**Hand-over note: visit to a pipeline and coast survey service**

They inspect pipelines and coastline with hired crewed aircraft, and the hire bills are high. They want a fixed-wing unmanned aircraft of their own that is driven by propellers and flies by autopilot from paved strips. A small workshop will build twelve a year, and their own mechanics will look after them.

What they need:

- Payload 280 kg, take-off mass 1,400 kg at most, empty mass 650 kg.
- 20 hours at 150 km/h with the full payload.
- Long legs lie over water. One failure in the propulsion must not bring it down, even at full mass.
- 2.5 g in flight at full mass. Landings at 2 g, also in a crosswind.
- It must fit a hangar bay 10 m long and 13 m wide, with a door 3.2 m high. Between bases it travels on a trailer bed of 10 m by 2.4 m, and may be taken apart for that.
- It stands outdoors in rain, and works from -30 to +40 °C. No flights in icing.

Given interfaces:

- Their sensor packages are offered up from below and pass through a square of 250 mm. They bolt on with eight M8 screws on a 210 mm circle.
- Payloads and ground equipment run on 28 V. A payload draws up to 10 A.

Money: 400,000 euros for each aircraft without payload, and no more than 250,000 euros of tooling for the first year. The tooling limit is firm, because the order is small and may not be repeated.

How it is made, and by whom, is open.

The designer's answer:

**Two wings and two engines**

I start at full mass. 1,400 kg weighs 13.7 kN, so 2.5 g asks for 34.3 kN of lift. One large wing with a tailplane would fit the hangar. But the two need separate tooling, and the load must sit close to one point. I want the payload in the belly at 1.8 m from the nose and the fuel behind it, from 2.2 to 4.0 m.

Two wings in tandem suit that better. Their four panels share one planform, 4,660 mm long with chords of 880 and 585 mm, 13.7 m² together. Both wings use the same upper skins, nose ribs and hinge ribs. The price is that the rear wing flies in the front one's wake. I let the front wing carry three quarters of the lift, which puts the centre of gravity about 2.9 m from the nose.

With a lift-to-drag ratio of 14 and a propeller efficiency of 0.75, both assumed, level flight at 150 km/h takes 13.7 kN / 14 × 41.7 m/s / 0.75 = 54 kW. One engine would do, until it stops over water. I take two bought 85 kW flat-fours, either of which should carry the aircraft alone. One behind the other in the fuselage would avoid yaw, but would take the room of payload or tail.

So they hang under the front wing, 1,430 mm from the middle. The 1,580 mm propellers clear the ground by 425 mm. With one stopped, full power on the other pulls about 1.5 kN off centre. The fin, 5 m behind the centre of gravity, must answer with 0.44 kN, a side-force coefficient of about 0.2. The blades feather to cut the dead side's drag.

**Skins without expensive moulds**

Carbon sandwich would be the lightest skin, but every shell needs a mould and many hours of laying. The tooling limit decides against it. I stretch 5052 aluminium sheet over form blocks: 1.2 mm on the body, 0.8 mm under the wings, 0.6 mm on top. The upper wing skin is in compression between ribs up to 830 mm apart, where bare 0.6 mm sheet would buckle. It gets 6 mm of honeycomb and a 0.5 mm liner, bonded inside.

Other processes follow the same rule of few dies. Ribs, frames and spar plates are cut flat, by laser or router. Hatches, winglets and air ducts are printed in PA12, the radome and root fairings formed from polycarbonate, and the two fuel tanks rotation moulded. Most gear parts are turned or milled. All this costs mass, as the check shows.

**Wings that come off**

A spar that runs through from tip to tip would not fit the trailer. Each panel ends in a stub that slides between two 20 mm plates of 7075 that cross the fuselage, where two 25 mm pins, 220 mm apart, hold it in double shear. The model notes carbon for these plates, so their material must be settled, and their strength worked out in it, before release.

A front panel lifts 12.9 kN, centred 2.17 m out. About the outboard pin that makes 29.4 kN m. The stub there is 44 mm thick and 108 mm deep, less the pin's hole, which gives about 350 MPa before the weight of engine and wing relieves it. 7075-T6 yields near 500 MPa. One M12 bolt at the rear spar takes twist and drag. An electric plug parts at each root, and a dry-break fuel coupling at the front ones.

The wings' control surfaces hang on stainless rods 4,677 mm long. Cooling by 50 K shrinks the aluminium about 1.4 mm more than the rod, so I leave 3.5 mm of end play.

A flap 3.96 m long with a mean chord of 151 mm, at full deflection and 150 km/h, needs about 29 N m (hinge coefficient 0.3 assumed). Its servo gives 40 N m through equal arms. The rudder needs about 75 N m and has 120.

**Legs that fold and take 2 g**

Fixed legs would be simpler, but their drag would last 20 hours. All three fold.

At 2 g each main leg takes 13.7 kN. It is a bowed spring of hardened 42CrMo4, 20 mm thick. Where it narrows to about 107 mm, the wheel is 483 mm further out, and bending reaches about 930 MPa. The temper must therefore give a yield of at least 1,100 MPa. Leg and wheel, about 26 kg at 0.6 m, load the tilted trunnion with about 100 N m; the actuator gives 300. A 30 mm bolt locks the leg down.

The nose leg's share at 2 g is 9.5 kN. I size its bay for 10 kN upward, with 8 kN of drag or 7 kN to the side. That side load would put 7 kN × 346 mm / 2,635 mm³ = 920 MPa on a 30 mm piston, whose tempered core yields near 750. So the piston is 33 mm thick, has 3,509 mm³ and sees 690 MPa. The strut round it is weakest where it enters the yoke, 46 mm thick with a 38 mm bore: 7 kN × 526 mm / 5,063 mm³ = 730 MPa. Tempered as a solid bar it would yield near 650, so it is bored first and hardened and tempered after that, and its thin wall yields near 900. The jack is also the drag brace. With drag at axle height it holds 5.4 kN m on a lever of 214 mm, or 25 kN, and its internal lock holds 45. Folded, its lever shrinks to 61 mm. Lifting about 20 kg there takes some 1.1 kN of its rated 4.

**Payload, fuel and wires**

The payload plate has the eight M8 threads and stands on four rubber buffers of 3 kN each, against 6.9 kN at 2.5 g. Buffers of 2 kN would be overloaded once the payload's centre lay about 15 mm off the plate's. At 75 mm off, the worst of these carries 2.9 kN. The hatch below opens 270 by 280 mm. The electric socket hangs beside the 250 mm square, where a full-width package clears it; the package's lead is plugged in before the package goes right up.

The tanks hold about 410 kg. One pick-up hose for both engines could stop both if it clogged or drew air, so each engine's pumps have their own outlet and hose, from the lowest point. If the vent in the filler blocks, a valve in the front tank's cap lets air in.

Each side has its own alternator, battery, 28 V bus and fused power board, and a breaker can tie the two buses. Looms run along both walls, through grommets in the metal frames, and the wing looms behind the spar. Water runs under the frames to drains in the belly.

**Building and reaching it**

Frames, front centre spar, tanks, trunnions and nose bay are set up in a jig, and the first lower shells are bonded to them. The main legs follow, then the nose leg, the upper shells, the fin and the lower tail shell. Each wing panel is closed on its own bench, pinned on, and given its engine if it is a front one. The avionics tray goes in last, under a forward cover that unscrews. Hatches reach servos, pumps, hose clips, gear locks and engine mounts.

**Check against the brief**

- Empty mass 650 kg: missed. My sum is about 747 kg, still to be weighed. This is what sheet metal costs. I see no cheap way to shed 97 kg, so I ask the buyer: may it weigh that, and what the changes below add, if payload and endurance hold?
- Payload 280 kg at 1,400 kg: met on that sum, but with only 373 kg of fuel. Full tanks leave about 243 kg for payload.
- 20 hours: missed until the front wing is settled. The fuel allows 18.6 kg of fuel an hour; 54 kW at 0.3 kg/kWh burns 16. At full mass the front wing needs a lift coefficient of 10.3 kN / (6.8 m² × 1.06 kPa) = 1.4, close to its stall. It must fly with lowered flaps, or all four panels must grow alike to keep their shared tooling, and the 54 kW must be worked out again with that drag.
- One failure in the propulsion: to be tested. Each engine has its own pick-up hose, pumps and fuel line. What is left to show is flight on one engine: 85 kW stands against 54 kW plus the drag of lowered flaps and of the dead side. That sum comes before the flight test; if it exceeds 85 kW, the engines or the wings must grow.
- 2.5 g: to be tested by a proof load. The stub at the outboard pin has the highest flight stress I have worked out.
- Landing at 2 g: to be tested by drops, with the main leg and the nose piston as the critical pieces.
- Crosswind landing: missed on the main legs. On one of them, 1.8 kN outward at the ground, 0.66 m below the narrow section, adds 170 MPa and uses up the 1,100. Its side load must be worked out and the leg made thicker, which adds mass. The model below has neither thicker main legs nor a changed front wing yet; both hold up its release.
- Hangar: met, at 8.9 m long, 11.5 m wide and 2.82 m high, against 10, 13 and 3.2 m.
- Trailer: to be tested. With the wings off the fuselage fits the bed of 10 m by 2.4 m, 8.9 m long and 1.84 m wide over the axle ends. How the four panels lie beside it is not laid out, and the front ones come off with their engines. Two panels end to end, with their stubs and tips, are 10.2 m long at the front wing and 10.9 m at the rear one, so they must overlap; I have to draw that layout and its cradles before release.
- Rain and -30 to +40 °C: to be tested. The hinge rods have room for the cold.
- Payload interface: met for the opening, the eight screws, a package that is a full 250 mm square up to its top, and the 10 A supply, which has a 15 A fuse. The payload's centre must lie within 75 mm of the plate's; whether all packages do is a question to the buyer.
- 28 V ground equipment: met, by a socket of 10 A on the right flank that charges the batteries.
- Price and tooling: not costed. Shared panels, stretched sheet, flat-cut parts and prints serve them. Both must be added up, against 400,000 euros an aircraft and 250,000 of tooling, before any tool is ordered.
- Twelve a year: not shown. The workshop's hours for each aircraft have to be estimated.
- Autopilot and paved strips: to be tested. Two flight computers are fitted; their software and the take-off run at full mass are still to be worked out.

design.py (build123d, millimetres) builds the pieces and their assembly, and ends with product, the parts list, where each made piece names the folder of its shop programs. Part 1 of 6:

FILE: design.py
"""Tandem-wing, twin-engine unmanned aircraft. x runs aft from the nose, y to the right wing, z up from the ground."""

import math
from bisect import bisect
from collections import defaultdict, namedtuple
from contextlib import contextmanager
from functools import cache, partial

from build123d import *


# ---------------------------------------------------------------- outer sizes
LEFT, RIGHT, UP, DOWN = -1, 1, 1, -1
BOND, PARTING = 0.1, 0.09  # glue line; how far each of two skins that are bonded edge to edge stays off their joint
DRAFT = 2.0  # of every shell at its seam

# Fuselage: x, half width, belly, back, fullness above and below the seam
FUSELAGE = [(0, 0, 790, 790, 2.0, 2.0), (25, 52, 740, 852, 2.0, 2.0), (150, 135, 692, 980, 2.0, 2.1), (420, 240, 662, 1180, 2.0, 2.2),
            (800, 335, 671, 1395, 2.0, 2.2), (1200, 400, 710, 1555, 2.1, 2.2), (1620, 438, 745, 1662, 2.3, 2.2), (2100, 450, 765, 1692, 2.4, 2.2),
            (2700, 430, 765, 1620, 2.3, 2.2), (3300, 392, 725, 1490, 2.2, 2.2), (4010, 348, 635, 1325, 2.1, 2.2), (4700, 315, 545, 1210, 2.1, 2.2),
            (5500, 296, 520, 1152, 2.1, 2.2), (6300, 285, 548, 1152, 2.2, 2.2), (7100, 255, 622, 1178, 2.3, 2.1), (7900, 178, 838, 1198, 2.4, 2.0),
            (8400, 105, 1030, 1212, 2.4, 2.0), (8700, 50, 1158, 1226, 2.2, 2.0), (8805, 20, 1208, 1232, 2.0, 2.0)]
JOINTS = (420, 1620, 4010, 6304, 8470)  # ends of the radome and of the four sections
CENTRE_JOINT = 2670  # the centre section is too large for one pair of shells
SEAM = [(0, 790), (420, 915), (1620, 1130), (4010, 990), (6304, 860), (8700, 1196), (8805, 1220)]  # the widest line
SEAM_BLEND = 120
LENGTH = 8805
HULL_WALL, RADOME_WALL = 1.2, 4

# The four wing panels share one planform; their x counts from the hinge line
PANEL, ROOT_CHORD, TIP_CHORD, HINGE = 4660, 880, 585, 0.8
UPPER_FOIL, LOWER_FOIL = (0.236, 0.05, -0.15), (0.165, -0.06, 0.098)  # 15% thick
WINGS = {"front": (2280, 430, 1452), "rear": (6358, 650, 750)}  # hinge line x, root y, height
WING_WALL, FLAP_WALL, FAIRING_WALL = {UP: 0.6, DOWN: 0.8}, 0.6, 2.2
SHROUD = -12  # where the wing skins end
FLAP_FLANK, RUDDER_FLANK, FLAP_COVE = 81.3, 84, 6  # from the chord to where a flank touches the nose, and to where its lip blends in
DROOP = 10  # the surfaces hang by this angle when the servos are off
STATIONS = (2, 740, 1500, 2330, 2820, 3300, 3960, PANEL - 2)  # ribs and hinges
SPLIT = {"front": 6, "rear": 5}  # the station between inner and outer surface
FAIRINGS = {"front": dict(inner=285, nose=90, tail=130, swell=0.45), "rear": dict(inner=215, nose=270, tail=250, swell=1.15)}
TIP_CAP = 45
WINGLET_RADIUS, WINGLET_ANGLE = 420, 56
WINGLET = [(0, 585, 1.0), (130, 560, 0.97), (260, 512, 0.9), (380, 440, 0.85), (480, 350, 0.8), (540, 272, 0.75), (575, 195, 0.55)]  # run, chord, thickness

# Fin: height, leading edge, trailing edge
FIN_ROOT, FIN_TIP = (1200, 6990, 8803), (2820, 8122, 8898)
FIN_FOIL, FIN_HINGE, FIN_WALL = (0.115, -0.03, 0.08), 0.7, 0.6
RUDDER_FOOT, RUDDER_HEAD = (1224, 1240), 2692  # its foot rises from the hinge to the trailing edge
FIN_COVER, RUDDER_NOTCHES = (8135, 1915, 170), ((-7, 7.5), (-37, 3), (-3, 11))  # round, on the left: x, z, diameter; along the hinge from each lug

# Nacelle, about its own centre plane: rows as for the fuselage
NACELLE_Y, THRUST_Z, PROP_X, PROP_RADIUS = 1430, 1215, 1300, 790
NACELLE = [(1378, 135, 1075, 1332, 2.0, 2.0), (1395, 200, 1000, 1345, 2.3, 2.3), (1440, 258, 930, 1358, 2.5, 2.5), (1510, 294, 888, 1368, 2.6, 2.6),
           (1620, 314, 868, 1374, 2.6, 2.6), (1800, 316, 866, 1374, 2.6, 2.6), (2040, 288, 886, 1366, 2.4, 2.4), (2300, 228, 940, 1346, 2.2, 2.2),
           (2550, 150, 1016, 1310, 2.0, 2.0), (2750, 80, 1088, 1256, 2.0, 2.0), (2850, 42, 1124, 1212, 2.0, 2.0), (2900, 14, 1148, 1178, 2.0, 2.0)]
NACELLE_SEAM = [(1378, 1200), (1570, 1130), (2780, 1130), (2900, 1163)]
PYLON = [(1570, 0), (1590, 3), (1625, 32), (1670, 63), (1750, 78), (2000, 84), (2200, 80), (2280, 56), (2380, 30), (2480, 7), (2540, 0)]  # x, rise over the nacelle's back
PYLON_WIDTH = 170
BOWL_END, FIREWALL_X, NACELLE_END, COWL_WALL = 1570, 2040, 2780, 1.0
SPINNER_TIP, SPINNER_BASE, SPINNER_D = 1060, 1370, 240
PROP_ANGLE = {LEFT: -46, RIGHT: 50}

# Landing gear
NOSE_X, NOSE_PIVOT_Z, NOSE_TYRE, NOSE_TRACK = 620, 800, (250, 90, 102), 210  # tyres: diameter, width, rim
MAIN_X, MAIN_TYRE, MAIN_TRACK = 4100, (320, 116, 127), 1720

# ---------------------------------------------------------------- inner sizes
PITCH = {3: 0.5, 4: 0.7, 5: 0.8, 6: 1.0, 8: 1.25, 10: 1.5, 12: 1.75}
FINE_PITCH = 1
CLEAR = {3: 3.4, 4: 4.5, 5: 5.5, 6: 6.6, 8: 9, 10: 11, 12: 13.5}
# Spars are sized for 2.5 g at 1,400 kg, three quarters of it on the front wing; the gear for a landing at 2 g
SPAR_X, SPAR_Z, WEB, CAP, TONGUE = -330, 12, 2, 6, 15  # main spar of a panel: the web has a cap plate and a tongue on each face
CAP_DEPTHS = {"front": ((0, 28), (2000, 24), (3300, 12), (PANEL, 8)), "rear": ((0, 16), (1600, 16), (3300, 9), (PANEL, 8))}  # s, depth of a cap plate's upper and lower chord
TONGUE_ENDS, PRONG = {"front": 2000, "rear": 1534}, {"front": (26, 8), "rear": (14, 8)}  # a tongue's chords taper from the root to its end
STUB, STUB_HEIGHT, STUB_LEAD, STUB_PLAY, WING_PINS, PIN_D, PIN_WASHER = 370, 108, 4, 3, (-110, -330), 25, 5
SPAR_DOWELS, POST_BOLTS, CLEAT = (-220, 90), 14, (30, 4, 50)  # s; to each side of the spar's middle; leg, wall, length
SPAR = WEB + 2 * CAP + 2 * TONGUE
SPAR_GAP, CHEEK = SPAR + 1.2, 20  # between the plates of a centre spar; each of them
REAR_SPAR_X, REAR_SPAR, RIB, FLAP_RIB, LUG = -44, 2, 4, 6, 8
DRAG_X, DRAG_BAR, DRAG_BOLT, DRAG_LUG, LUG_SCREWS = -75, 30, -32, 15, (40, 100, 160)
DRAG_SECTIONS = {"front": (DRAG_BAR, DRAG_BAR), "rear": (20, 90)}  # thickness and depth of a drag bar in the fuselage
DRAG_CHORD, DRAG_TAPER, DRAG_PITCH, DRAG_DIAGONAL = 12, (265, 590), 50, 8  # the rear one's chords; y from which and to which it tapers; its triangles, and the metal between them along y
DRAG_WINDOWS, DRAG_SCREWS, DRAG_HOLE = ((256, 330), (344, 412), (426, 484)), (224, 20), 10.5  # y in its arms; y and z of its screws; their close holes in the frame
SERVO_RIBS, FLAP_LIP, NOSE_STRAP = (2, 6), 8, 0.13  # the lips by which a surface's skins are bonded; how far round the nose a strap reaches
# The upper wing skins and the fin's skins are sandwich panels: a honeycomb core and a liner are bonded inside each, and the ribs to the liner
CORE, LINER, CORE_NOSE, CORE_SPAN, FIN_CORE = 6, 0.5, 0.05, (7, PANEL - 7), (1215, 2695)  # the share of the chord at which a core starts; from, to
FLANGES, FLANGE_LEG, FLANGE_WALL = {"Upper": (15.5, 10), "Lower": (15.5, 6), "Fin": (24, 3)}, 10, 1  # bond the rear spars to the skins: width, slope; the leg on the spar
HINGE_PIN, LOOM_X, HOSE_X, LOOM_Z, FRAME_HOLE, RIB_HOLE = 6, -245, -180, 8, 32, 44  # looms and fuel hose pass through these holes
ROD_ENDS, ROD_CUP, HINGE_STOP = (-11, PANEL + 6), (7, 8, 14), 2  # a wing's hinge rod overhangs its end lugs, and has end play for the cold; its cup's bore, depth and length
PLUG_SCREWS, COUPLING, COUPLING_SCREWS = 21, 16, 18  # in the root rib
SERVOS = {"Servo": ((104, 44, 100), (38, 14), 5), "Rudder servo": ((130, 84, 70), (50, 30), 6)}  # case, its screws, their thread
(SERVO, SERVO_BOLTS, _), SERVO_X, ARM = SERVOS["Servo"], -150, 60  # axis; arm and horn radius
FORK, FORK_PIN, HORN_BUSH = 12, 6, 8  # a pushrod's ends straddle arm and horn
HATCH, HATCH_LAP, HATCH_SCREWS, DOUBLER, PILOT = (124, 132), 15, 50, 6, 2.2  # opening; lap; screws from its middle; strip behind them; hole for a tapping screw
COVER, FIN_HATCH = 1.8, (75, 150, 116)  # a hatch stands so far off its skin; the rudder servo's, on the right: along the hinge, opening
FIN_SPARS, FIN_CRANK = ((7500, 760, 1720), (8010, 930, 1845)), 80  # x, foot, head; from its head the rear one bends aft, and runs on to the top rib
FIN_SPAR, FIN_RIBS, FIN_SHROUD, RUDDER_ARM = 10, (92, 595, 1380), -16, 90  # ribs: along the hinge
FRAMES = {"Nose bulkhead": (452, 8), "Nose gear frame": (700, 10), "Cover bulkhead": (JOINTS[1], 12),
          "Front wing frame": (WINGS["front"][0] + SPAR_X + SPAR_GAP / 2 + CHEEK + 3, 6),
          "Front drag frame": (WINGS["front"][0] + DRAG_X + DRAG_BAR / 2 + 6, 12), "Front tank ring": (CENTRE_JOINT, 12), "Tank bulkhead": (3090, 12), "Rear tank ring": (3560, 12),
          "Gear frame": (JOINTS[2], 10), "Trunnion frame": (4266, 10), "Wheel bay bulkhead": (5420, 12),
          "Rear wing frame": (WINGS["rear"][0] + SPAR_X + SPAR_GAP / 2 + CHEEK + 3, 6), "Rear drag frame": (JOINTS[3], 12),
          "Front fin frame": (FIN_SPARS[0][0] + FIN_SPAR / 2 + 3, 6), "Rear fin frame": (FIN_SPARS[1][0] + FIN_SPAR / 2 + 3, 6), "Tail bulkhead": (JOINTS[4] - 9, 18)}  # x, thickness
SECTIONS = ("forward", "centre", "waist", "tail")
SHELLS = {"forward": JOINTS[:2], "wing bay": (JOINTS[1], CENTRE_JOINT), "centre": (CENTRE_JOINT, JOINTS[2]), "waist": JOINTS[2:4], "tail": JOINTS[3:]}
SILL, COVER_SILL, COVER_SCREWS = (10, 10), (18, 25), 11  # width, thickness
KEEL, SLOT_RAIL, SLOT_RAIL_Z = (50, 6), (16, 6), 866  # stiffen the belly between the gear's slots, and the skin over them
LAP, LAP_WALL, INSERT = 22, 5, 5  # lap rings reach so far to each side of a joint
LIMBER, BILGE_DRAIN = 16, 6  # water runs along the belly under every frame, and out at the nose bay or at the lowest point
STRAPS = {"Cover": JOINTS[1], "Centre": CENTRE_JOINT, "Waist": JOINTS[2], "Tail": JOINTS[3]}
STRAP_LAP, STRAP_GAP, STRAP_DEPTH = 28, 26, HULL_WALL + 0.15  # to each side of the joint; short of the seam; under the outside
TANKS = {"Front": (2242, 3042, 1180, -21, 700, 720, 300), "Rear": (3138, 3983, 1070, -88, 590, 590, 260)}  # from, to, height of the axis, its fall, width, depth, corner
TANK_STOP, TANK_WALL, TANK_PORT, TANK_SLEEVES, TANK_OUTLET, FILLER_X, FILLER_D = 12, 3, 22, (852, 1310), (30, 885), 2420, 27  # an outlet for each engine: y to its side, z
TANK_ROOM, CRADLE, CRADLE_ARC, CRADLE_LENGTH, STOP_Z = 10, 1.2, 50, 700, 980  # foam fills the room round a tank, which is moulded to 1%
SUMP_X, SUMP_ROOM, DRAIN_HOLE = {name: row[1] - 49 for name, row in TANKS.items()}, 22, 20  # each tank drains at its low end; its cradle stops so far short; in the belly under it
HAND_HOLES, HAND_HOLE, TANK_NECK, TANK_PAD, TANK_BUFFER = {"Front": 2540, "Rear": 3860}, 104, (110, 22), 6, 32  # x; the hole; thread and height of its neck; a flat for a fitting stands so high
BAY_Y, BAY_WALL, TRAY_Z, TRAY = 77, 6, 1150, 5
# The nose gear's box is sized for 10 kN upward, with 8 kN of drag or 7 kN to the side at the tyres
PIVOT_BLOCK, PIVOT_PIN, PIVOT_BUSH = (20, 28, 42), (25, 40, 28), (34, 16, 3.8)  # thickness, half height at each end; seat, its length, journal; outside, length, flange
PIVOT_BOLTS, PIVOT_SCREWS = {"Nose bulkhead": (-16, 16), "Nose gear frame": (-28, 0, 28)}, (500, 555)  # into a block's ends, from its middle; x, through the wall
BAY_ARCH, BAY_BRIDGE, BAY_CLEAT_Z = 915, 1010, 1050  # the leg folds under the frame's arch
SHELF, SHELF_BEND, SHELF_FLANGE, SHELF_SCREWS = 1.5, 2, 18, range(770, 1600, 100)
JACK_ANCHOR, JACK_EYE, JACK_PIN, NOSE_FOLD = (1280, 1120), (50, 555), 12, 95
YOKE, STRUT_D, STRUT_BORE, STRUT_SEAT, PISTON_D = (70, 140, 530, 835), 46, 38, 39, 33  # depth, width, foot, head
STRUT_FOOT, BLOCK_TOP, SHOCK_OUT = 350, 300, 20
LINK, LINK_X, LINK_Z = 150, -55, (495, 280)
TRUNNION, TRUNNION_TILT, MAIN_FOLD = (4150, 162, 828), 40, 90
LEG, LEG_N, LEG_PAD_Y, LEG_KNEE_Z = 20, 12, 746, 262  # thickness; its middle along the trunnion; pad; second bend
LEG_BENDS = ((11, 1200), (39, 170))  # angle, inner radius
BRACKET_N, BRACKET, LEG_BOLTS = (-75, 80), 20, (46, (0, 60, 120, 240, 300))
UPPER_BRACKET = 36  # it takes the trunnion's thrust too, and reaches beyond its bush
BRACKET_MIDDLES = (BRACKET_N[0], BRACKET_N[1] + (UPPER_BRACKET - BRACKET) / 2)
NECK_D, LOCK, LOCK_N, LOCK_D, LOCK_STROKE = 52, (54, -100), 34, 30, 44  # trunnion shaft; the down lock's place across and along it, its bolt
LOCK_BARS = (LOCK_N, 2 * LEG_N - LOCK_N)  # over and under the leg's tail
AXLE_D, BEARING, HUB, HUB_D, TIE_BOLTS = 25, (25, 47, 15), 76, 56, 36  # hub length; radius of the tie bolts
BEADS, AXLE_BOLTS, DISC_W, DISC = {"Nose": 30, "Main": 40}, 22, -78, (200, 12)  # half width between a rim's flanges; pad bolts; the brake disc's face and size
DRUM, DRUM_FLANGE, DISC_BOLTS, DRIVE_DOWEL = (85, 2, 120), 6, 53, 6  # bore, wall and outer flange of the drum that carries the disc; radius of the disc's bolts
RIM_SEAM, SHIM, AXLE_WASHER, CASTLE, SPLIT_PIN = 0.05, 1, 4, (10, 16), 4  # each half stays so far off the middle; the axle nut's height to its slots, and over all
FLANGE_X, CRANK_Z, ENGINE_BACK = PROP_X + 42, THRUST_Z - 80, 1902
NACELLE_RIB_Y, ISOLATORS, MOUNT_BOLTS, ANGLE_BOLTS = 95, (135, 115), (127, 135), (-95, 0, 95)
ENGINE_ISOLATOR, SQUEEZED = (56, 16), 14  # diameter and free height of each half; the height to which its bolt draws it
PAYLOAD_RAIL, PAYLOAD_PLATE, ISOLATOR, ANGLE = (195, 850), 10, 30, (50, 6)
PROP_BOLTS, FIREWALL, NACELLE_FRAME, MOUNT_TUBES, OIL_TANK = 101.6, 0.5, 20, 85, (212, 1130)
RUN = 0.06  # play of a running fit
PRESS, DOWEL_GRIP, BEARING_GRIP, TYRE_GRIP = 0.04, 0.02, 0.05, 1.5  # interference of turned seats, of dowels, of outer rings, and of a bead on the radius
WASHER, WIDE_WASHER = 1.6, 2  # to M8; M10

# ---------------------------------------------------------------- curves and sculpted surfaces
def sin(a): return math.sin(math.radians(a))
def cos(a): return math.cos(math.radians(a))
def tan(a): return math.tan(math.radians(a))
def steps(a, b, n): return [a + (b - a) * k / (n - 1) for k in range(n)]
def polar(r, a, centre=(0, 0)): return (centre[0] + r * cos(a), centre[1] + r * sin(a))


def fair(xs, ys):
    """The batten through these points: a natural cubic spline."""
    h = [b - a for a, b in zip(xs, xs[1:])]
    rate = [(b - a) / d for a, b, d in zip(ys, ys[1:], h)]
    lead, bend = [0.0], [0.0]
    for k in range(1, len(h)):
        pivot = 2 * (h[k - 1] + h[k]) - h[k - 1] * lead[-1]
        lead.append(h[k] / pivot)
        bend.append((6 * (rate[k] - rate[k - 1]) - h[k - 1] * bend[-1]) / pivot)
    bend.append(0.0)
    for k in range(len(h) - 1, 0, -1):
        bend[k] -= lead[k] * bend[k + 1]

    def value(x):
        k = min(max(bisect(xs, x) - 1, 0), len(h) - 1)
        t = (x - xs[k]) / h[k]
        return ys[k] + t * h[k] * rate[k] - h[k] ** 2 * t * (1 - t) * ((2 - t) * bend[k] + (1 + t) * bend[k + 1]) / 6
    return value


def kinked(points, blend):
    """Straight lines through these points, their corners rounded over blend to each side."""
    rates = [(b[1] - a[1]) / (b[0] - a[0]) for a, b in zip(points, points[1:])]
    ramp = lambda d: max(d, 0) if abs(d) >= blend else (d + blend) ** 2 / (4 * blend)
    return lambda x: points[0][1] + rates[0] * (x - points[0][0]) + sum((q - p) * ramp(x - c[0]) for p, q, c in zip(rates, rates[1:], points[1:]))


class Surface:
    """A mould surface. point(s, u) lies in the section at s along axis (0, 1, 2), u = 0 to 1 across it; pull is the way that its shell is lifted off."""

    def __init__(self, point, axis, pull, count=17):
        self.point, self.axis, self.pull, self.count = point, axis, Vector(pull), count

    def at(self, s, u):
        edge = min(max(u, 0), 1)
        if u == edge:
            return Vector(self.point(s, u))
        step = math.copysign(1e-4, u - edge)
        rim = Vector(self.point(s, edge))
        return rim + (rim - Vector(self.point(s, edge - step))) * ((u - edge) / step)

    def normal(self, s, u):
        across = lambda v: (self.at(s + 0.01, v) - self.at(s - 0.01, v)).cross(self.at(s, v + 1e-4) - self.at(s, v - 1e-4)).normalized()
        return across(u) * math.copysign(1, across(0.5).dot(self.pull))

    @cache
    def inset(self, s, u, depth):
        """The point that lies depth under the surface, in the section at s."""
        start, point = s, self.at(s, u)
        for _ in range(4 if depth else 0):
            point = self.at(start, u) - self.normal(start, u) * depth
            start += s - tuple(point)[self.axis]
        return Vector([s if k == self.axis else v for k, v in enumerate(point)])

    def curve(self, s, depth=0, over=0):
        """The section at s, run on by over past both rims."""
        past = [over * 1e-3 / (self.at(s, u + 1e-3) - self.at(s, u)).length for u in (-1e-3, 1)]
        us = steps(-past[0], 1 + past[1], self.count)
        ways = [(self.inset(s, u + 1e-3, depth) - self.inset(s, u - 1e-3, depth)) * (500 * (us[1] - us[0])) for u in (us[0], us[-1])]
        return Edge.make_spline([self.inset(s, u, depth) for u in us], ways, parameters=list(range(self.count)), scale=False)

    def solid(self, stations, depth=0, over=0, floor=None):
        """The body under the surface: shut from rim to rim, or down to the level floor along the pull."""
        wires = []
        for s in stations:
            curve = self.curve(s, depth, over)
            ends = [curve @ 1, curve @ 0]
            if floor is not None:
                out = ends[0] - ends[1]
                out = (out - self.pull * out.dot(self.pull)).normalized() * tan(DRAFT) * bool(over)
                feet = [p + (out * way - self.pull) * (p.dot(self.pull) - floor) for p, way in zip(ends, (1, -1))]
                ends = [ends[0], *(f for f, p in zip(feet, ends) if (f - p).length > 1e-3), ends[1]]
            wires.append(Wire([curve, *(Edge.make_line(a, b) for a, b in zip(ends, ends[1:]))]))
        return Solid.make_loft(wires, ruled=len(stations) == 2)


class Pod:
    """A streamlined body along x, as an upper and a lower surface that meet at its widest line."""

    def __init__(self, rows, seam, start, hump=None, count=17):
        self.stretch = lambda x: math.sqrt(max(x - start, 0))
        self.start, self.seam, self.hump = start, seam, hump
        self.sizes = [fair([self.stretch(r[0]) for r in rows], [r[k] for r in rows]) for k in range(1, 6)]
        self.half = {side: Surface(partial(self.point, side), 0, (0, 0, side), count if side == UP else 17) for side in (UP, DOWN)}

    def point(self, side, x, u):
        width, belly, back, above, below = (size(self.stretch(x)) for size in self.sizes)
        mid, n = self.seam(x), above if side == UP else below
        rise = (back if side == UP else belly) - mid
        c, s = cos(180 * u), abs(sin(180 * u))
        r = (abs(c) ** n + s ** n) ** (-1 / n)
        y = (width - tan(DRAFT) * abs(rise) * r * s) * r * c
        return x, y, mid + rise * r * s + (self.hump(x, y) if self.hump and side == UP else 0)

    def closed(self, stations, depth=0):
        """The whole body through these stations."""
        wires = []
        for x in stations:
            rims = [Vector(x, self.half[UP].inset(x, u, depth).Y, self.seam(x)) for u in (0, 1)]
            edges = []
            for half in self.half.values():
                points = [rims[0], *(half.inset(x, u, depth) for u in steps(0, 1, 17)[1:-1]), rims[1]]
                ways = [(half.inset(x, u + 1e-3, depth) - half.inset(x, u - 1e-3, depth)) * (500 / 16) for u in (0, 1)]
                edges.append(Edge.make_spline(points, ways, parameters=list(range(17)), scale=False))
            wires.append(Wire(edges))
        return Solid.make_loft(wires)

    def stations(self, x0, x1, count):
        return [self.start + v * v for v in steps(self.stretch(x0), self.stretch(x1), count)]

    def width(self, x, z, depth=0):
        """Half the width at height z."""
        side = UP if z > self.seam(x) else DOWN
        return self.half[side].inset(x, solve(lambda u: side * (self.half[side].inset(x, u, depth).Z - z), 0, 0.5), depth).Y

    def height(self, x, y, side, depth=0):
        """Of the back or belly at y."""
        return self.half[side].inset(x, solve(lambda u: y - self.half[side].inset(x, u, depth).Y, 0, 1), depth).Z


def solve(rising, low, high):
    """Where a rising function passes zero."""
    for _ in range(17):
        mid = (low + high) / 2
        low, high = (low, mid) if rising(mid) > 0 else (mid, high)
    return mid


def pylon(x, y):
    rise = fair(*zip(*PYLON))(x) if PYLON[0][0] < x < PYLON[-1][0] else 0
    return rise * math.exp(-(y / PYLON_WIDTH) ** 4 * (1 + 3 * max(x - 2200, 0) / 300))


HULL = Pod(FUSELAGE, kinked(SEAM, SEAM_BLEND), 0)
BOWL, COWL = (Pod(NACELLE, kinked(NACELLE_SEAM, 60), NACELLE[0][0] - 12, *hump) for hump in ((), (pylon, 33)))


def foil(shape, xi):
    """Half thickness of an aerofoil of chord 1."""
    return math.sqrt(xi) * (1 - xi) * (shape[0] + shape[1] * xi + shape[2] * xi * xi)


def chord(s): return ROOT_CHORD + (TIP_CHORD - ROOT_CHORD) * s / PANEL
def wing_foil(side, xi): return side * foil(UPPER_FOIL if side == UP else LOWER_FOIL, xi)
def wing_height(s, x, side): return chord(s) * wing_foil(side, max(HINGE + x / chord(s), 0))


def wing_point(side, s, u):
    c = chord(s)
    xi = (HINGE + SHROUD / c) * u * u
    return c * (xi - HINGE) + c * 0.008 * u * (1 - u) ** 4, s, c * wing_foil(side, xi) + side * PARTING * (1 - u) ** 8


def fairing_point(wing, side, y, u):
    """The wing's root section, which swells toward the fuselage."""
    f = FAIRINGS[wing]
    flare = max((WINGS[wing][1] - y) / (WINGS[wing][1] - f["inner"]), 0) ** 2
    nose, tail = -HINGE * ROOT_CHORD - f["nose"] * flare, (1 - HINGE) * ROOT_CHORD + f["tail"] * flare
    z = ROOT_CHORD * (1 + f["swell"] * flare) * wing_foil(side, u * u) + side * ((FAIRING_WALL - 1) * u ** 8 + PARTING * (1 - u) ** 8)
    return nose + (tail - nose) * (u * u + 0.012 * u * (1 - u) ** 4), y, z


def fin_edges(z):
    """Leading edge and chord at height z."""
    t = (z - FIN_ROOT[0]) / (FIN_TIP[0] - FIN_ROOT[0])
    nose, tail = (a + (b - a) * t for a, b in zip(FIN_ROOT[1:], FIN_TIP[1:]))
    return nose, tail - nose


def fin_point(side, z, u):
    nose, c = fin_edges(z)
    return nose + c * (u * u + 0.006 * u * (1 - u) ** 4), side * (c * foil(FIN_FOIL, u * u) + (FIN_WALL + 0.3) * u ** 8 + PARTING * (1 - u) ** 8), z


WING = {side: Surface(partial(wing_point, side), 1, (0, 0, side), 21) for side in (UP, DOWN)}
FAIRING = {(wing, side): Surface(partial(fairing_point, wing, side), 1, (0, 0, side), 21) for wing in WINGS for side in (UP, DOWN)}
FIN = {side: Surface(partial(fin_point, side), 2, (0, side, 0), 25) for side in (LEFT, RIGHT)}


# ---------------------------------------------------------------- features that many pieces share
X, Y, Z = Vector(1, 0, 0), Vector(0, 1, 0), Vector(0, 0, 1)
Bore = namedtuple("Bore", "at along d depth kind", defaults=("drill",))  # kind: drill, ream, thread or fine (through); socket or tap (blind); pilot (blind, in wood)
Cut = namedtuple("Cut", "face way window", defaults=(True,))  # what is taken out of a shell, from face outward along way: a window, or scrap at its rim


def rod(start, way, d, length):
    return Solid.make_cylinder(d / 2, length, Plane(Vector(start), z_dir=Vector(way)))


def block(x0, x1, y0, y1, z0, z1):
    return Solid.make_box(abs(x1 - x0), abs(y1 - y0), abs(z1 - z0), Plane((min(x0, x1), min(y0, y1), min(z0, z1))))


def outline(*corners):
    """A flat face through corners (x, y) or (x, y, radius)."""
    edges, ends = [], []
    for before, corner, after in zip(corners[-1:] + corners[:-1], corners, corners[1:] + corners[:1]):
        p, r = Vector(corner[:2]), corner[2] if len(corner) > 2 else 0
        a, b = ((Vector(q[:2]) - p).normalized() for q in (before, after))
        half = a.get_angle(b) / 2
        ends.append((p + a * (r / tan(half)), p + b * (r / tan(half))))
        if r:
            edges.append(Edge.make_three_point_arc(ends[-1][0], p + (a + b).normalized() * (r / sin(half) - r), ends[-1][1]))
    edges += [Edge.make_line(p[1], q[0]) for p, q in zip(ends, ends[1:] + ends[:1]) if (p[1] - q[0]).length > 1e-6]
    return upward(Face(Wire(edges)))


def upward(face): return face if face.normal_at().Z > 0 else -face
def box(x0, x1, y0, y1, r=0): return outline((x0, y0, r), (x1, y0, r), (x1, y1, r), (x0, y1, r))
def disc(x, y, d): return Face(Wire.make_circle(d / 2, Plane((x, y, 0))))
def both(points): return [*points, *((-p[0], *p[1:]) for p in reversed(points))]
def four(a, b, centre=(0, 0)): return [(centre[0] + i * a, centre[1] + j * b) for i in (-1, 1) for j in (-1, 1)]
def through(points, d, thickness, kind="drill"): return [Bore((x, y, thickness / 2), -Z, d, thickness, kind) for x, y in points]


def curved(*runs):
    """A flat face along these runs of points: a spline through each, straight lines between them."""
    runs = [[Vector(p) for p in run] for run in runs]
    edges = [Edge.make_spline(run) if len(run) > 2 else Edge.make_line(*run) for run in runs if len(run) > 1]
    edges += [Edge.make_line(a[-1], b[0]) for a, b in zip(runs, runs[1:] + runs[:1]) if (a[-1] - b[0]).length > 1e-6]
    return upward(Face(Wire(edges)))


def drilled(blank, bores):
    """The blank with its holes. Blank and holes stay with the piece, for its programs."""
    cutters = []
    for b in bores:
        way = Vector(b.along).normalized()
        if b.kind == "socket":
            drill = Face(Wire.make_polygon([(0, 0, -1), (b.d / 2, 0, -1), (b.d / 2, 0, b.depth), (0, 0, b.depth + 0.3 * b.d)]))
            cutters.append(Plane(Vector(b.at), z_dir=way) * Solid.revolve(drill, 360, Axis.Z))
        else:
            cutters.append(rod(Vector(b.at) - way, way, b.d, b.depth + 1))
        if b.kind == "tap":
            cutters.append(rod(Vector(b.at) + way * b.depth, way, b.d - PITCH[b.d], 3.5 * PITCH[b.d]))
    with BuildPart() as piece:
        add(blank, clean=False)
        if cutters:
            add(cutters, mode=Mode.SUBTRACT, clean=False)
    part = piece.part
    part.__dict__.update({k: v for k, v in vars(blank).items() if k in ("profile", "mould", "cuts")}, blank=blank, bores=list(bores))
    return part


def plate(shape, thickness, windows=(), bores=(), lugs=()):
    """A flat piece, half of its thickness to each side of z = 0."""
    with BuildPart() as flat:
        with BuildSketch():
            add(shape)
            for lug in lugs:
                add(lug)
            for window in windows:
                add(window, mode=Mode.SUBTRACT)
        extrude(amount=thickness / 2, both=True)
    return drilled(flat.part, bores)


def revolved(*profile, bores=()):
    """A round piece about z, through the corners (radius, z) of its section."""
    section = outline(*profile)
    with BuildPart() as turned:
        with BuildSketch(Plane.XZ):
            add(section)
        revolve(axis=Axis.Z)
    blank = turned.part
    blank.profile = profile
    return drilled(blank, bores)


def built(*solids, less=(), bores=()):
    """Plain solids as one piece."""
    with BuildPart() as piece:
        add(list(solids))
        if less:
            add(list(less), mode=Mode.SUBTRACT)
    return drilled(piece.part, bores)


def prism(face, plane, start, end):
    """A face drawn in plane, from start to end along the plane's normal."""
    return Solid.extrude(plane.offset(start) * face, plane.z_dir * (end - start))


def from_side(face, side): return Cut(Plane.XZ * face, Y * side)  # face in x, z
def from_above(face, z, side=UP): return Cut(Pos(0, 0, z) * face, Z * side)  # face in x, y


def shell(outer, room, mould, cuts=(), bores=()):
    """A moulded skin: its outer body less the room inside, trimmed and drilled. mould: (the body at a depth under its outside, pull, wall)."""
    with BuildPart() as skin:
        add(outer, clean=False)
        add(room, mode=Mode.SUBTRACT, clean=False)
        for cut in cuts:
            add(Solid.extrude(cut.face, cut.way * 1500), mode=Mode.SUBTRACT, clean=False)
    blank = skin.part
    blank.mould, blank.cuts = mould, list(cuts)
    return drilled(blank, bores)


def pod_shell(pod, side, x0, x1, wall, seam, cuts=(), bores=(), count=13, under=0):
    """The upper or lower shell of a pod between two joints, so far under its outside; seam: the corners (x, z) of its lower or upper edge."""
    half, floor, gap = pod.half[side], min(side * z for x, z in seam) - 45, PARTING if pod is HULL else BOND
    stations = pod.stations(x0 + gap, x1 - gap, count)
    beyond = [x0 - 20, *stations, x1 + 20]
    edge = [(x, z + side * BOND) for x, z in seam]
    scrap = outline(*edge, (edge[-1][0], side * (floor - 20)), (edge[0][0], side * (floor - 20)))
    mould = lambda depth: half.solid(beyond, under + depth, 24, floor - 30 * bool(under))
    return shell(half.solid(stations, under, 14), half.solid(beyond, under + wall, 24), (mould, half.pull, wall),
                 [Cut(Plane.XZ.offset(-1) * scrap, -Y, False), Cut(Plane.XZ.offset(1) * scrap, Y, False), *cuts], bores)


def dome(pod, x0, x1, under, wall, bores=(), cuts=(), count=20):
    """A skin that closes forward, or a ring where x0 lies behind the pod's tip."""
    ring = x0 > pod.start + 20
    body = lambda depth: pod.closed(pod.stations(x0 - 6 if ring else x0 + depth, x1 + 40, count), under + depth)
    return shell(pod.closed(pod.stations(x0, x1, count), under), body(wall), (body, -X, wall), cuts, bores)


def on_skin(pod, x, side, u):
    """A point of a pod's outside, and the way out there."""
    return pod.half[side].at(x, u), pod.half[side].normal(x, u)


def skin_holes(spots, wall, d=CLEAR[4]): return [Bore(p, -n, d, wall + 1) for p, n in spots]


def cover(shape, plane, span, surface, ends, spots, floor=None, slot=None):
    """A hatch that lies on a skin: what a shape in plane covers of it, within span along the plane's normal."""
    with BuildPart() as hatch:
        add(prism(shape, plane, *span))
        add(surface.solid(ends, -COVER, floor=floor), mode=Mode.INTERSECT, clean=False)
        add(surface.solid(ends, -0.2, floor=floor), mode=Mode.SUBTRACT, clean=False)
        if slot:
            add(prism(slot, plane, *span), mode=Mode.SUBTRACT, clean=False)
    return drilled(hatch.part, [Bore(p + n * 2, -n, 3.2, 3) for p, n in spots])


def leading_edge(halves, ends):
    """A plane on a leading edge: z runs along it, x aft."""
    a, b = ((halves[1].at(s, 0) + halves[-1].at(s, 0)) / 2 for s in ends)
    way = (b - a).normalized()
    return Plane(a, X - way * way.X, way)


def nose_strap(halves, walls, ends, span):
    """Lies inside a leading edge, and is bonded to both skins."""
    def point(z, u):
        side = 1 if u > 0.5 else -1
        a, b = (plane.to_local_coords(halves[side].inset(s, abs(2 * u - 1) * NOSE_STRAP, walls[side] + 0.15)) for s in ends)
        return a + (b - a) * ((z - a.Z) / (b.Z - a.Z))
    plane, surface, wall = leading_edge(halves, ends), Surface(point, 2, -X, 12), min(walls.values())
    body = lambda depth: surface.solid([span[0] - 10, span[1] + 10], depth, 6, -50)
    edge = [(min(point(z, u).X for u in (0, 1)), z) for z in (span[0] - 5, span[1] + 5)]
    scrap = Plane.XZ.offset(100) * outline(*edge, *((x + 30, z) for x, z in reversed(edge)))
    return shell(surface.solid(span, 0, 4), body(wall), (body, -X, wall), [Cut(scrap, Y, False)])


def lined(wall): return wall + CORE + LINER + 3 * BOND  # how far under a sandwich skin's outside its ribs lie


def strip(surface, edges):
    """The part of a surface between its edges(s)."""
    return Surface(lambda s, v: surface.point(s, edges(s)[0] * (1 - v) + edges(s)[1] * v), surface.axis, surface.pull, 15)


def layer(kind, surface, span, skin, cuts=(), lay=Plane.XY.to_local_coords):
    """The core or the liner under a skin."""
    under, wall = (skin + BOND, CORE) if kind == "core" else (skin + CORE + 2 * BOND, LINER)
    body = lambda depth: lay(surface.solid(steps(span[0] - 10, span[1] + 10, 5), under + depth, 8 + 3 * (wall - depth), -14))
    return shell(lay(surface.solid(steps(*span, 5), under, floor=0)), body(wall), (body, surface.pull, wall), cuts)


def flange_section(name):
    """Its heel lies at the origin, and its leg along -y."""
    (width, slope), wall = FLANGES[name], FLANGE_WALL
    under = lambda x: (x, -x * tan(slope) - wall / cos(slope))
    return [(0, 0), (0, -FLANGE_LEG), (wall, -FLANGE_LEG), under(wall), under(width), (width, -width * tan(slope))]


def make_flange(name):
    a, b = flange_ends(name)
    return built(prism(outline(*flange_section(name)), Plane.XY, -round((b - a).length / 2 - 1), round((b - a).length / 2 - 1)))


def flange_ends(name, hand=RIGHT):
    """Of its heel, behind the edge of a rear spar; the fin's starts above the rudder horn."""
    if name == "Fin":
        return [p + Y * hand * fin_width(p.X, p.Z, FIN_WALL + 0.15) for s in (FIN_RIBS[0] + 20, FIN_REAR_SPAR_ENDS[1]) for p in [FIN_REAR_SPAR_PLANE.from_local_coords((s, 0, (REAR_SPAR + BOND) / 2))]]
    side, x = UP if name == "Upper" else DOWN, REAR_SPAR_X + (REAR_SPAR + BOND) / 2
    return [Vector(x, s, wing_height(s, x, side) - side * (WING_WALL[side] + 0.15)) for s in (RIB, PANEL - RIB)]


def flange_place(name, aft, out, hand=RIGHT):
    a, b = flange_ends(name, hand)
    return Plane((a + b) / 2, aft, (b - a) * math.copysign(1, aft.cross(out).dot(b - a)))


def rim(pod, x, thickness, wall):
    """The outline (y, z) of a flat frame at x that fits inside a pod's skin."""
    runs = []
    for side in (UP, DOWN):
        half = pod.half[side]
        points = [half.inset(x + math.copysign(thickness / 2, half.normal(x, u).X), u, wall + BOND) for u in steps(0.004, 0.996, 2 * half.count - 1)]
        runs.append([(p.Y, p.Z) for p in points][::side])
    return curved(*runs)


def inner_rim(pod, x, band):
    """The opening that leaves a ring of about this width."""
    mid, (width, belly, back, *_) = pod.seam(x), (size(pod.stretch(x)) for size in pod.sizes)
    a, top, bottom = width - band, back - band, belly + band
    return Face(Wire([Edge.make_ellipse(a, abs(end - mid), Plane((0, mid, 0)), start, start + 180) for end, start in ((top, 0), (bottom, 180))]))


def ruled_section(a, b, plane):
    """Where the straight lines from the points a to the points b pass through plane, in its own coordinates."""
    local = [(plane.to_local_coords(Vector(p)), plane.to_local_coords(Vector(q))) for p, q in zip(a, b)]
    return [tuple(p + (q - p) * (p.Z / (p.Z - q.Z)))[:2] for p, q in local]


def handed(piece, side):
    """The right-hand piece as it is, or its mirror image."""
    if side == RIGHT:
        return piece
    flip = lambda v: Vector(Vector(v).X, -Vector(v).Y, Vector(v).Z)
    with BuildPart() as other:
        add(piece, clean=False)
        mirror(about=Plane.XZ, mode=Mode.REPLACE)
    part = other.part
    if hasattr(piece, "mould"):
        body, pull, wall = piece.mould
        part.mould = (lambda depth: body(depth).mirror(Plane.XZ), flip(pull), wall)
        part.cuts = [Cut(c.face.mirror(Plane.XZ), flip(c.way), c.window) for c in piece.cuts]
    part.bores = [b._replace(at=flip(b.at), along=flip(b.along)) for b in piece.bores]
    return part


# ---------------------------------------------------------------- fuselage
def seam_plane(k):
    """The plane in which the shells of section k meet."""
    (x0, z0), (x1, z1) = SEAM[k + 1], SEAM[k + 2]
    return Plane((x0, 0, z0), (x1 - x0, 0, z1 - z0), (z0 - z1, 0, x1 - x0))


def seam_z(k, x): return seam_plane(k).origin.Z + (x - JOINTS[k]) * seam_plane(k).x_dir.Z / seam_plane(k).x_dir.X
def front(name): return FRAMES[name][0] - FRAMES[name][1] / 2
def back(name): return FRAMES[name][0] + FRAMES[name][1] / 2


def at_height(pod, x, z, side):
    """The spot on the left or right flank at height z."""
    half = UP if z > pod.seam(x) else DOWN
    u = solve(lambda u: half * (pod.half[half].at(x, u).Z - z), 0, 0.5)
    return on_skin(pod, x, half, u if side == RIGHT else 1 - u)


def in_plan(pod, x, y, side): return on_skin(pod, x, side, solve(lambda u: y - pod.half[side].at(x, u).Y, 0, 1))
@cache
def cover_spots(side): return [at_height(HULL, x, seam_z(0, x) + 6, side) for x in steps(520, 1520, COVER_SCREWS)]
@cache
def radome_spots(): return [on_skin(HULL, JOINTS[0] - 11, side, u) for side in (UP, DOWN) for u in steps(0.1, 0.9, 5)]
@cache
def cover_end_spots(): return [on_skin(HULL, JOINTS[0] + 11, UP, u) for u in steps(0.1, 0.9, 5)]


GPS_SPOTS = [on_skin(HULL, x, UP, 0.5) for x in (1180, 1380)]
ANTENNA_SPOT, BEACON_SPOT = on_skin(HULL, 2150, UP, 0.5), on_skin(HULL, 8228, DOWN, 0.5)
FILLER_SPOT, PITOT, PITOT_SIZE, PITOT_DRAIN = on_skin(HULL, FILLER_X, UP, 0.5), Vector(0.6, 0, SEAM[0][1]), (12, 60), on_skin(HULL, 110, DOWN, 0.5)
STATIC_X, STATIC_STEM = 950, 8
STATIC_SPOTS = [at_height(HULL, STATIC_X, 940, side) for side in (LEFT, RIGHT)]  # one on each flank, so that sideslip cancels
NOSE_BAY = [(548, 68, 20), (1130, 68, 20), (1130, 174, 40), (1456, 174, 40)]  # x, half width
GEAR_SLOT = [(4038, 734, 11), (4038, 770, 11), (4580, 770, 900), (4900, 724, 200), (4965, 703, 11), (4962, 796, 40), (5062, 850, 40), (5256, 622, 50), (5212, 554, 40),
             (5010, 578, 30), (4930, 660, 100), (4560, 727, 900)]  # x, z: the leg's slot and the wheel's pocket

# Over the main legs' bolts and locks; under the payload and the wing pins; under the pumps; under the engine mount's bolts;
# over the filler hose and the front tank's hand hole; over and under the sleeves between the tanks; over the level probe
HATCHES = {"Gear": (HULL, UP, 4135, 85, 130, (0,)), "Payload": (HULL, DOWN, 1810, 135, 140, (-70, 70)), "Pump": (HULL, DOWN, 2110, 75, 140, (0,)),
           "Nacelle": (COWL, DOWN, 2165, 70, 70, (0,)), "Filler": (HULL, UP, HAND_HOLES["Front"], 70, 75, (0,)), "Probe": (HULL, UP, HAND_HOLES["Rear"], 80, 75, (0,)),
           **{f"{half} tank": (HULL, side, FRAMES["Tank bulkhead"][0], 110, 75, (-70, 70)) for half, side in (("Upper", UP), ("Lower", DOWN))}}  # body, its half, x, half length, half width, pairs of screws
PANEL_SPOTS = {name: at_height(HULL, 4560 + 60 * k, 1060, RIGHT) for k, name in enumerate(("Ground switch", "Master switch", "Charging socket"))}  # behind the propellers
SWITCH_D, DRAIN_SPOT = 22, on_skin(HULL, SUMP_X["Rear"] - 4, DOWN, 0.5)
BILGE_SPOTS = [in_plan(HULL, x, y, DOWN) for x, y in ((5395, -12), (5395, 12), (5480, 0))]  # beside the keel, and behind the wheel bay


def hatches_in(side, x0, x1): return [name for name, (pod, half, x, *_) in HATCHES.items() if pod is HULL and half == side and x0 < x < x1]


def hatch_outline(name, lap):
    _, _, x, a, b, _ = HATCHES[name]
    return box(x - a - lap, x + a + lap, -b - lap, b + lap, 20 + lap / 2)


def hatch_window(name):
    pod, side, x, *_ = HATCHES[name]
    return from_above(hatch_outline(name, 0), round(pod.seam(x)) + side * 100, side)


@cache
def pod_hatch_spots(name):
    pod, side, x, _, b, pairs = HATCHES[name]
    runs = {a: HATCH_SCREWS * cos(math.degrees(math.atan(n.X / n.Z))) for a in pairs for _, n in [in_plan(pod, x + a, b + 10, side)]}
    return [in_plan(pod, x + a + way * runs[a], hand * (b + 10), side) for hand in (LEFT, RIGHT) for a in pairs for way in (-1, 1)]


def make_pod_hatch(name):
    pod, side, x, a, *_ = HATCHES[name]
    drain = disc(SUMP_X["Front"], 0, DRAIN_HOLE) if name == "Lower tank" else None
    return cover(hatch_outline(name, 20), Plane.XY, (pod.seam(x) + side * 100, pod.seam(x) + side * 650), pod.half[side], pod.stations(x - a - 45, x + a + 45, 5), pod_hatch_spots(name), slot=drain)


def wing_ports(wing):
    """Openings for the spar, the drag bar with its lug, the loom and the fuel hose."""
    x, _, z = WINGS[wing]
    wide, high = SPAR_GAP / 2 + (CHEEK if wing == "rear" else 0) + 3, STUB_HEIGHT / 2 + 4
    hose, bar = [disc(x + HOSE_X, z + LOOM_Z, 26)] if wing == "front" else [], DRAG_SECTIONS[wing][1] / 2 + 2
    return [box(x + SPAR_X - wide, x + SPAR_X + wide, z + SPAR_Z - high, z + SPAR_Z + high, 8), box(x + DRAG_X - 17, x + DRAG_X + 17 + DRAG_LUG * bool(hose), z - bar, z + bar, 4),
            disc(x + LOOM_X, z + LOOM_Z, RIB_HOLE + 4), *hose]


def make_hull_shell(k, side, start=None, end=None):
    x0, x1 = start or JOINTS[k], end or JOINTS[k + 1]
    cuts, bores, flanks = [], [], []
    if (k, side) == (0, UP):
        bores = skin_holes([*cover_spots(LEFT), *cover_spots(RIGHT), *cover_end_spots()], HULL_WALL) + skin_holes(GPS_SPOTS, HULL_WALL, 12.5)
    if (k, side) == (0, DOWN):
        cuts = [from_above(outline(*NOSE_BAY, *((x, -y, r) for x, y, r in reversed(NOSE_BAY))), 850, DOWN)]
        bores = skin_holes(STATIC_SPOTS, HULL_WALL, STATIC_STEM + 0.5)
    if (x0, side) == (JOINTS[1], UP):
        flanks, bores = wing_ports("front"), skin_holes([ANTENNA_SPOT], HULL_WALL, 13) + skin_holes([FILLER_SPOT], HULL_WALL, FILLER_D)
    if (x0, side) == (CENTRE_JOINT, DOWN):
        bores = skin_holes([DRAIN_SPOT], HULL_WALL, DRAIN_HOLE)
    if (k, side) == (2, UP):
        bores = skin_holes(PANEL_SPOTS.values(), HULL_WALL, SWITCH_D + 0.5)
    if (k, side) == (2, DOWN):
        flanks, bores = [outline(*GEAR_SLOT), *wing_ports("rear")], skin_holes(BILGE_SPOTS, HULL_WALL, BILGE_DRAIN)
    if (k, side) == (3, UP):
        ports = [box(x - 8, x + 8, -half - 2.5, half + 2.5, 4) for x, *_ in FIN_SPARS for half in [fin_spar_half(x, FIN_CORE[0])]] + [disc(7850, 0, 30)]
        cuts = [from_above(port, 1150) for port in ports]
    if (k, side) == (3, DOWN):
        bores = skin_holes([BEACON_SPOT], HULL_WALL, 12.5)
    for name in hatches_in(side, x0, x1):
        cuts, bores = [*cuts, hatch_window(name)], bores + skin_holes(pod_hatch_spots(name), HULL_WALL, PILOT)
    cuts += [from_side(face, hand) for face in flanks for hand in (LEFT, RIGHT)]
    return pod_shell(HULL, side, x0, x1, HULL_WALL, [(x, seam_z(k, x)) for x in (x0 - 30, x1 + 30)], cuts, bores, (20, 14, 18, 20)[k])


def make_strap(x, side):
    """Lies under a joint between two sections, and is bonded to both."""
    seam = [(x + way * 60, HULL.seam(x) + side * STRAP_GAP) for way in (-1, 1)]
    ports = [from_side(wing_ports("rear")[1], hand)._replace(window=False) for hand in (LEFT, RIGHT) if (x, side) == (JOINTS[3], DOWN)]
    return pod_shell(HULL, side, x - STRAP_LAP, x + STRAP_LAP, HULL_WALL, seam, ports, count=4, under=STRAP_DEPTH)


def make_radome():
    pitot = skin_holes([(PITOT, -X)], RADOME_WALL + 2, PITOT_SIZE[0]) + skin_holes([PITOT_DRAIN], RADOME_WALL, 4)
    return dome(HULL, PITOT.X, JOINTS[0] - BOND, 0, RADOME_WALL, skin_holes(radome_spots(), RADOME_WALL) + pitot)


def lap_ring(pod, x, wall, spots):
    """The band under a joint, with inserts for the screws of what comes off."""
    return dome(pod, x - LAP, x + LAP, wall + 0.15, LAP_WALL, [Bore(p - n * (wall + 0.15), -n, INSERT, LAP_WALL + 1) for p, n in spots], count=6)


def make_nose_ring(): return lap_ring(HULL, JOINTS[0], RADOME_WALL, radome_spots() + cover_end_spots())


def make_nose_shim():
    """Fills the step from the radome's wall to the sheet behind it."""
    under = HULL_WALL + 2 * PARTING
    holes = [Bore(p - n * under, -n, CLEAR[4], RADOME_WALL) for p, n in cover_end_spots()]
    return dome(HULL, JOINTS[0] + BOND, JOINTS[0] + LAP, under, RADOME_WALL - under, holes, count=6)


def end_cone(pod, x0, x1):
    with BuildPart() as cone:
        add(pod.closed(pod.stations(x0 + BOND, x1, 6)), clean=False)
        add(pod.closed(pod.stations(x0 - 2, x1 - 20, 6), LAP_WALL), mode=Mode.SUBTRACT, clean=False)
    return drilled(cone.part, [])


def make_tail_cone(): return end_cone(HULL, JOINTS[4], LENGTH)


def sill_size(k): return (*COVER_SILL, -3) if k == 0 else (*SILL, 0)  # width, thickness, lift over the seam
def sill_plane(k): return seam_plane(k).offset(sill_size(k)[2])

@cache
def sill_edge(k):
    """Along the right flank of section k, in the sill's plane."""
    plane, (_, thickness, _) = sill_plane(k), sill_size(k)
    ends = (back("Nose bulkhead") + 3 if k == 0 else JOINTS[k] + 8, JOINTS[k + 1] - (9, 8, 8, 30)[k])
    points = []
    for a in steps(*((x - plane.origin.X) / plane.x_dir.X for x in ends), 15):
        faces = [plane.from_local_coords((a, 0, h * thickness / 2)) for h in (-1, 1)]
        points.append((a, min(HULL.width(p.X, p.Z, HULL_WALL + gap) for p, gap in zip(faces, (BOND, BOND) if k else (BOND / 2, 3 * BOND)))))
    return points


def make_sill(k, side=RIGHT):
    """The strip behind the side seam; the foremost takes the screws of cover and shelf."""
    width, thickness, _ = sill_size(k)
    plane, edge = sill_plane(k), [(a, y * side) for a, y in sill_edge(k)]
    local = lambda v: Vector(v.dot(plane.x_dir), v.Y, v.dot(plane.z_dir))
    bores = [Bore(plane.to_local_coords(p - n * HULL_WALL), local(-n), 4, 12, "tap") for p, n in cover_spots(side)] if k == 0 else []
    bores += [Bore(plane.to_local_coords(Vector(p.X, side * p.Y, p.Z) - n * SHELF), -Z, 4, 9, "tap") for p, n in shelf_screws()["sill"] if k == 0]
    return plate(curved(edge, [(a, y - side * width) for a, y in reversed(edge)]), thickness, bores=bores)


def slot_span(): return steps(back("Trunnion frame") + BOND, front("Wheel bay bulkhead") - BOND, 11)


def make_keel():
    edge = [(x, HULL.height(x, KEEL[1] / 2, DOWN, HULL_WALL + BOND)) for x in slot_span()]
    return plate(curved(edge, [(x, z + KEEL[0]) for x, z in reversed(edge)]), KEEL[1])


def make_slot_rail():
    edge = [(x, HULL.width(x, SLOT_RAIL_Z - SLOT_RAIL[1] / 2, HULL_WALL + BOND)) for x in slot_span()]
    return plate(curved(edge, [(x, y - SLOT_RAIL[0]) for x, y in reversed(edge)]), SLOT_RAIL[1])


def skin_depth(x): return HULL_WALL + STRAP_DEPTH * (x in STRAPS.values())
def limber_hole(x): return disc(0, HULL.height(x, 0, DOWN, skin_depth(x)), LIMBER)


def frame(name, windows=(), bores=(), band=None, looms=True):
    """A frame in y, z, notched for the sills, with a limber hole, and a hole at each side for the looms."""
    x, thickness = FRAMES[name]
    windows, k = [*windows, limber_hole(x)], bisect(JOINTS, x) - 1
    if band:
        windows.append(inner_rim(HULL, x, band))
    if k and x not in JOINTS:
        z, y = seam_z(k, x), HULL.width(x + thickness, seam_z(k, x), HULL_WALL)
        half = SILL[1] / 2 / seam_plane(k).x_dir.X + thickness / 2 * abs(seam_plane(k).x_dir.Z) + BOND / 2
        windows += [box(side * (y - SILL[0] - 2), side * (y + 20), z - half, z + half) for side in (LEFT, RIGHT)]
    if looms:
        windows += [disc(*tuple(loom(x, side))[1:], FRAME_HOLE) for side in (LEFT, RIGHT)]
    return plate(rim(HULL, x, thickness, skin_depth(x)), thickness, windows, bores)


def loom(x, side):
    """Where the looms run: along each wall, over the sills."""
    z = HULL.seam(x) + 42
    return Vector(x, side * (HULL.width(x, z) - 31), z)


BAY_FACE = BAY_Y + BAY_WALL / 2
def pivot_bolts(name): return [(side * (BAY_FACE + PIVOT_BLOCK[0] / 2), NOSE_PIVOT_Z + h) for side in (LEFT, RIGHT) for h in PIVOT_BOLTS[name]]
def bay_cleats(): return [(side * BAY_Y + way * BAY_WALL / 2, way) for side in (LEFT, RIGHT) for way in (-1, 1)]
def bay_cleat_bolts(): return [(y + way * CLEAT_HOLE, BAY_CLEAT_Z + h) for y, way in bay_cleats() for h in (-POST_BOLTS, POST_BOLTS)]
def mirrored_windows(*corners): return [outline(*((side * y, *rest) for y, *rest in corners)) for side in (LEFT, RIGHT)]
RAIL_BOLTS = [(side * PAYLOAD_RAIL[0], PAYLOAD_RAIL[1] - 10) for side in (LEFT, RIGHT)]


def make_nose_bulkhead():
    """Carries the pivot blocks' front ends; the steering servo swings through its window."""
    above = outline(*both([(300, 1300), (300, 925), (235, 925, 10), (110, BAY_BRIDGE, 60)]))
    windows = [above, box(-64, 64, 720, 965, 30), *mirrored_windows((120, 735, 12), (222, 870, 60), (215, 905, 12), (120, 960, 14))]
    return frame("Nose bulkhead", windows, through(pivot_bolts("Nose bulkhead"), CLEAR[8], FRAMES["Nose bulkhead"][1]), looms=False)


def make_nose_gear_frame():
    """It straddles the bay walls, and leads the pivot blocks' loads into the skin and the shelves."""
    name = "Nose gear frame"
    x, thickness = FRAMES[name]
    inner, under = HULL.width(front(name), seam_z(0, x)) - COVER_SILL[0] - 4, sill_height(front(name), DOWN) - BOND
    above = outline(*both([(400, 1500), (400, under), (inner, under), (inner, sill_height(back(name), UP) + 3, 3), (110, BAY_BRIDGE, 100)]))
    windows = [above, box(-BAY_FACE - BOND, BAY_FACE + BOND, 600, BAY_ARCH + BOND), *mirrored_windows((135, 745, 16), (235, 815, 100), (272, 925, 20), (135, 925, 25))]
    screws = [Bore((side * p.Y, p.Z, thickness / 2), -Z, 4, thickness, "thread") for p, _ in shelf_screws()["frame"] for side in (LEFT, RIGHT)]
    return frame(name, windows, through(pivot_bolts(name), CLEAR[8], thickness) + screws, looms=False)


def make_pivot_block():
    """A beam from the nose bulkhead to the gear frame, about the nose leg's pivot."""
    (thickness, low, high), x0, x1 = PIVOT_BLOCK, back("Nose bulkhead") - NOSE_X, front("Nose gear frame") - NOSE_X
    ends = [Bore((x, h, 0), X * way, 8, 20, "tap") for x, way, row in zip((x0, x1), (1, -1), PIVOT_BOLTS.values()) for h in row]
    bores = through([(0, 0)], PIVOT_BUSH[0], thickness, "ream") + through([(x - NOSE_X, 0) for x in PIVOT_SCREWS], 8, thickness, "thread")
    return plate(outline((x0, -low), (-40, -high, 200), (x1, -high), (x1, high), (-40, high, 200), (x0, low)), thickness, bores=bores + ends)


SHELF_PLANE = sill_plane(0).offset(COVER_SILL[1] / 2)
Flange = namedtuple("Flange", "start end angle")  # along an edge of a sheet that runs anticlockwise; it is bent down


def sill_height(x, side): return seam_z(0, x) + (sill_size(0)[2] + side * COVER_SILL[1] / 2) / SHELF_PLANE.x_dir.X
def on_shelf(x, h=0): return (x - SHELF_PLANE.origin.X - h * SHELF_PLANE.z_dir.X) / SHELF_PLANE.x_dir.X
def shelf_edge(a): return fair(*zip(*sill_edge(0)))(a)


@cache
def shelf_flanges():
    """On the gear frame, the bay wall and the cover bulkhead."""
    slope = SHELF_PLANE.x_dir.get_angle(X)
    setback = lambda angle: (SHELF_BEND + SHELF) * tan(angle / 2)
    a0, a1, y = on_shelf(back("Nose gear frame"), SHELF) + setback(90 - slope), on_shelf(front("Cover bulkhead"), SHELF) - setback(90 + slope), BAY_FACE + setback(90)
    return {"frame": Flange(Vector(a0, shelf_edge(a0) - COVER_SILL[0] - 6), Vector(a0, y + 6), 90 - slope), "wall": Flange(Vector(a0 + 8, y), Vector(a1 - 8, y), 90),
            "bulkhead": Flange(Vector(a1, y + 6), Vector(a1, shelf_edge(a1) - COVER_SILL[0] - 6), 90 + slope)}


def flange_plane(flange):
    """Across a flange, at its start: x points out of the sheet, y up."""
    way = (flange.end - flange.start).normalized()
    return Plane(flange.start, way.cross(Z), -way)
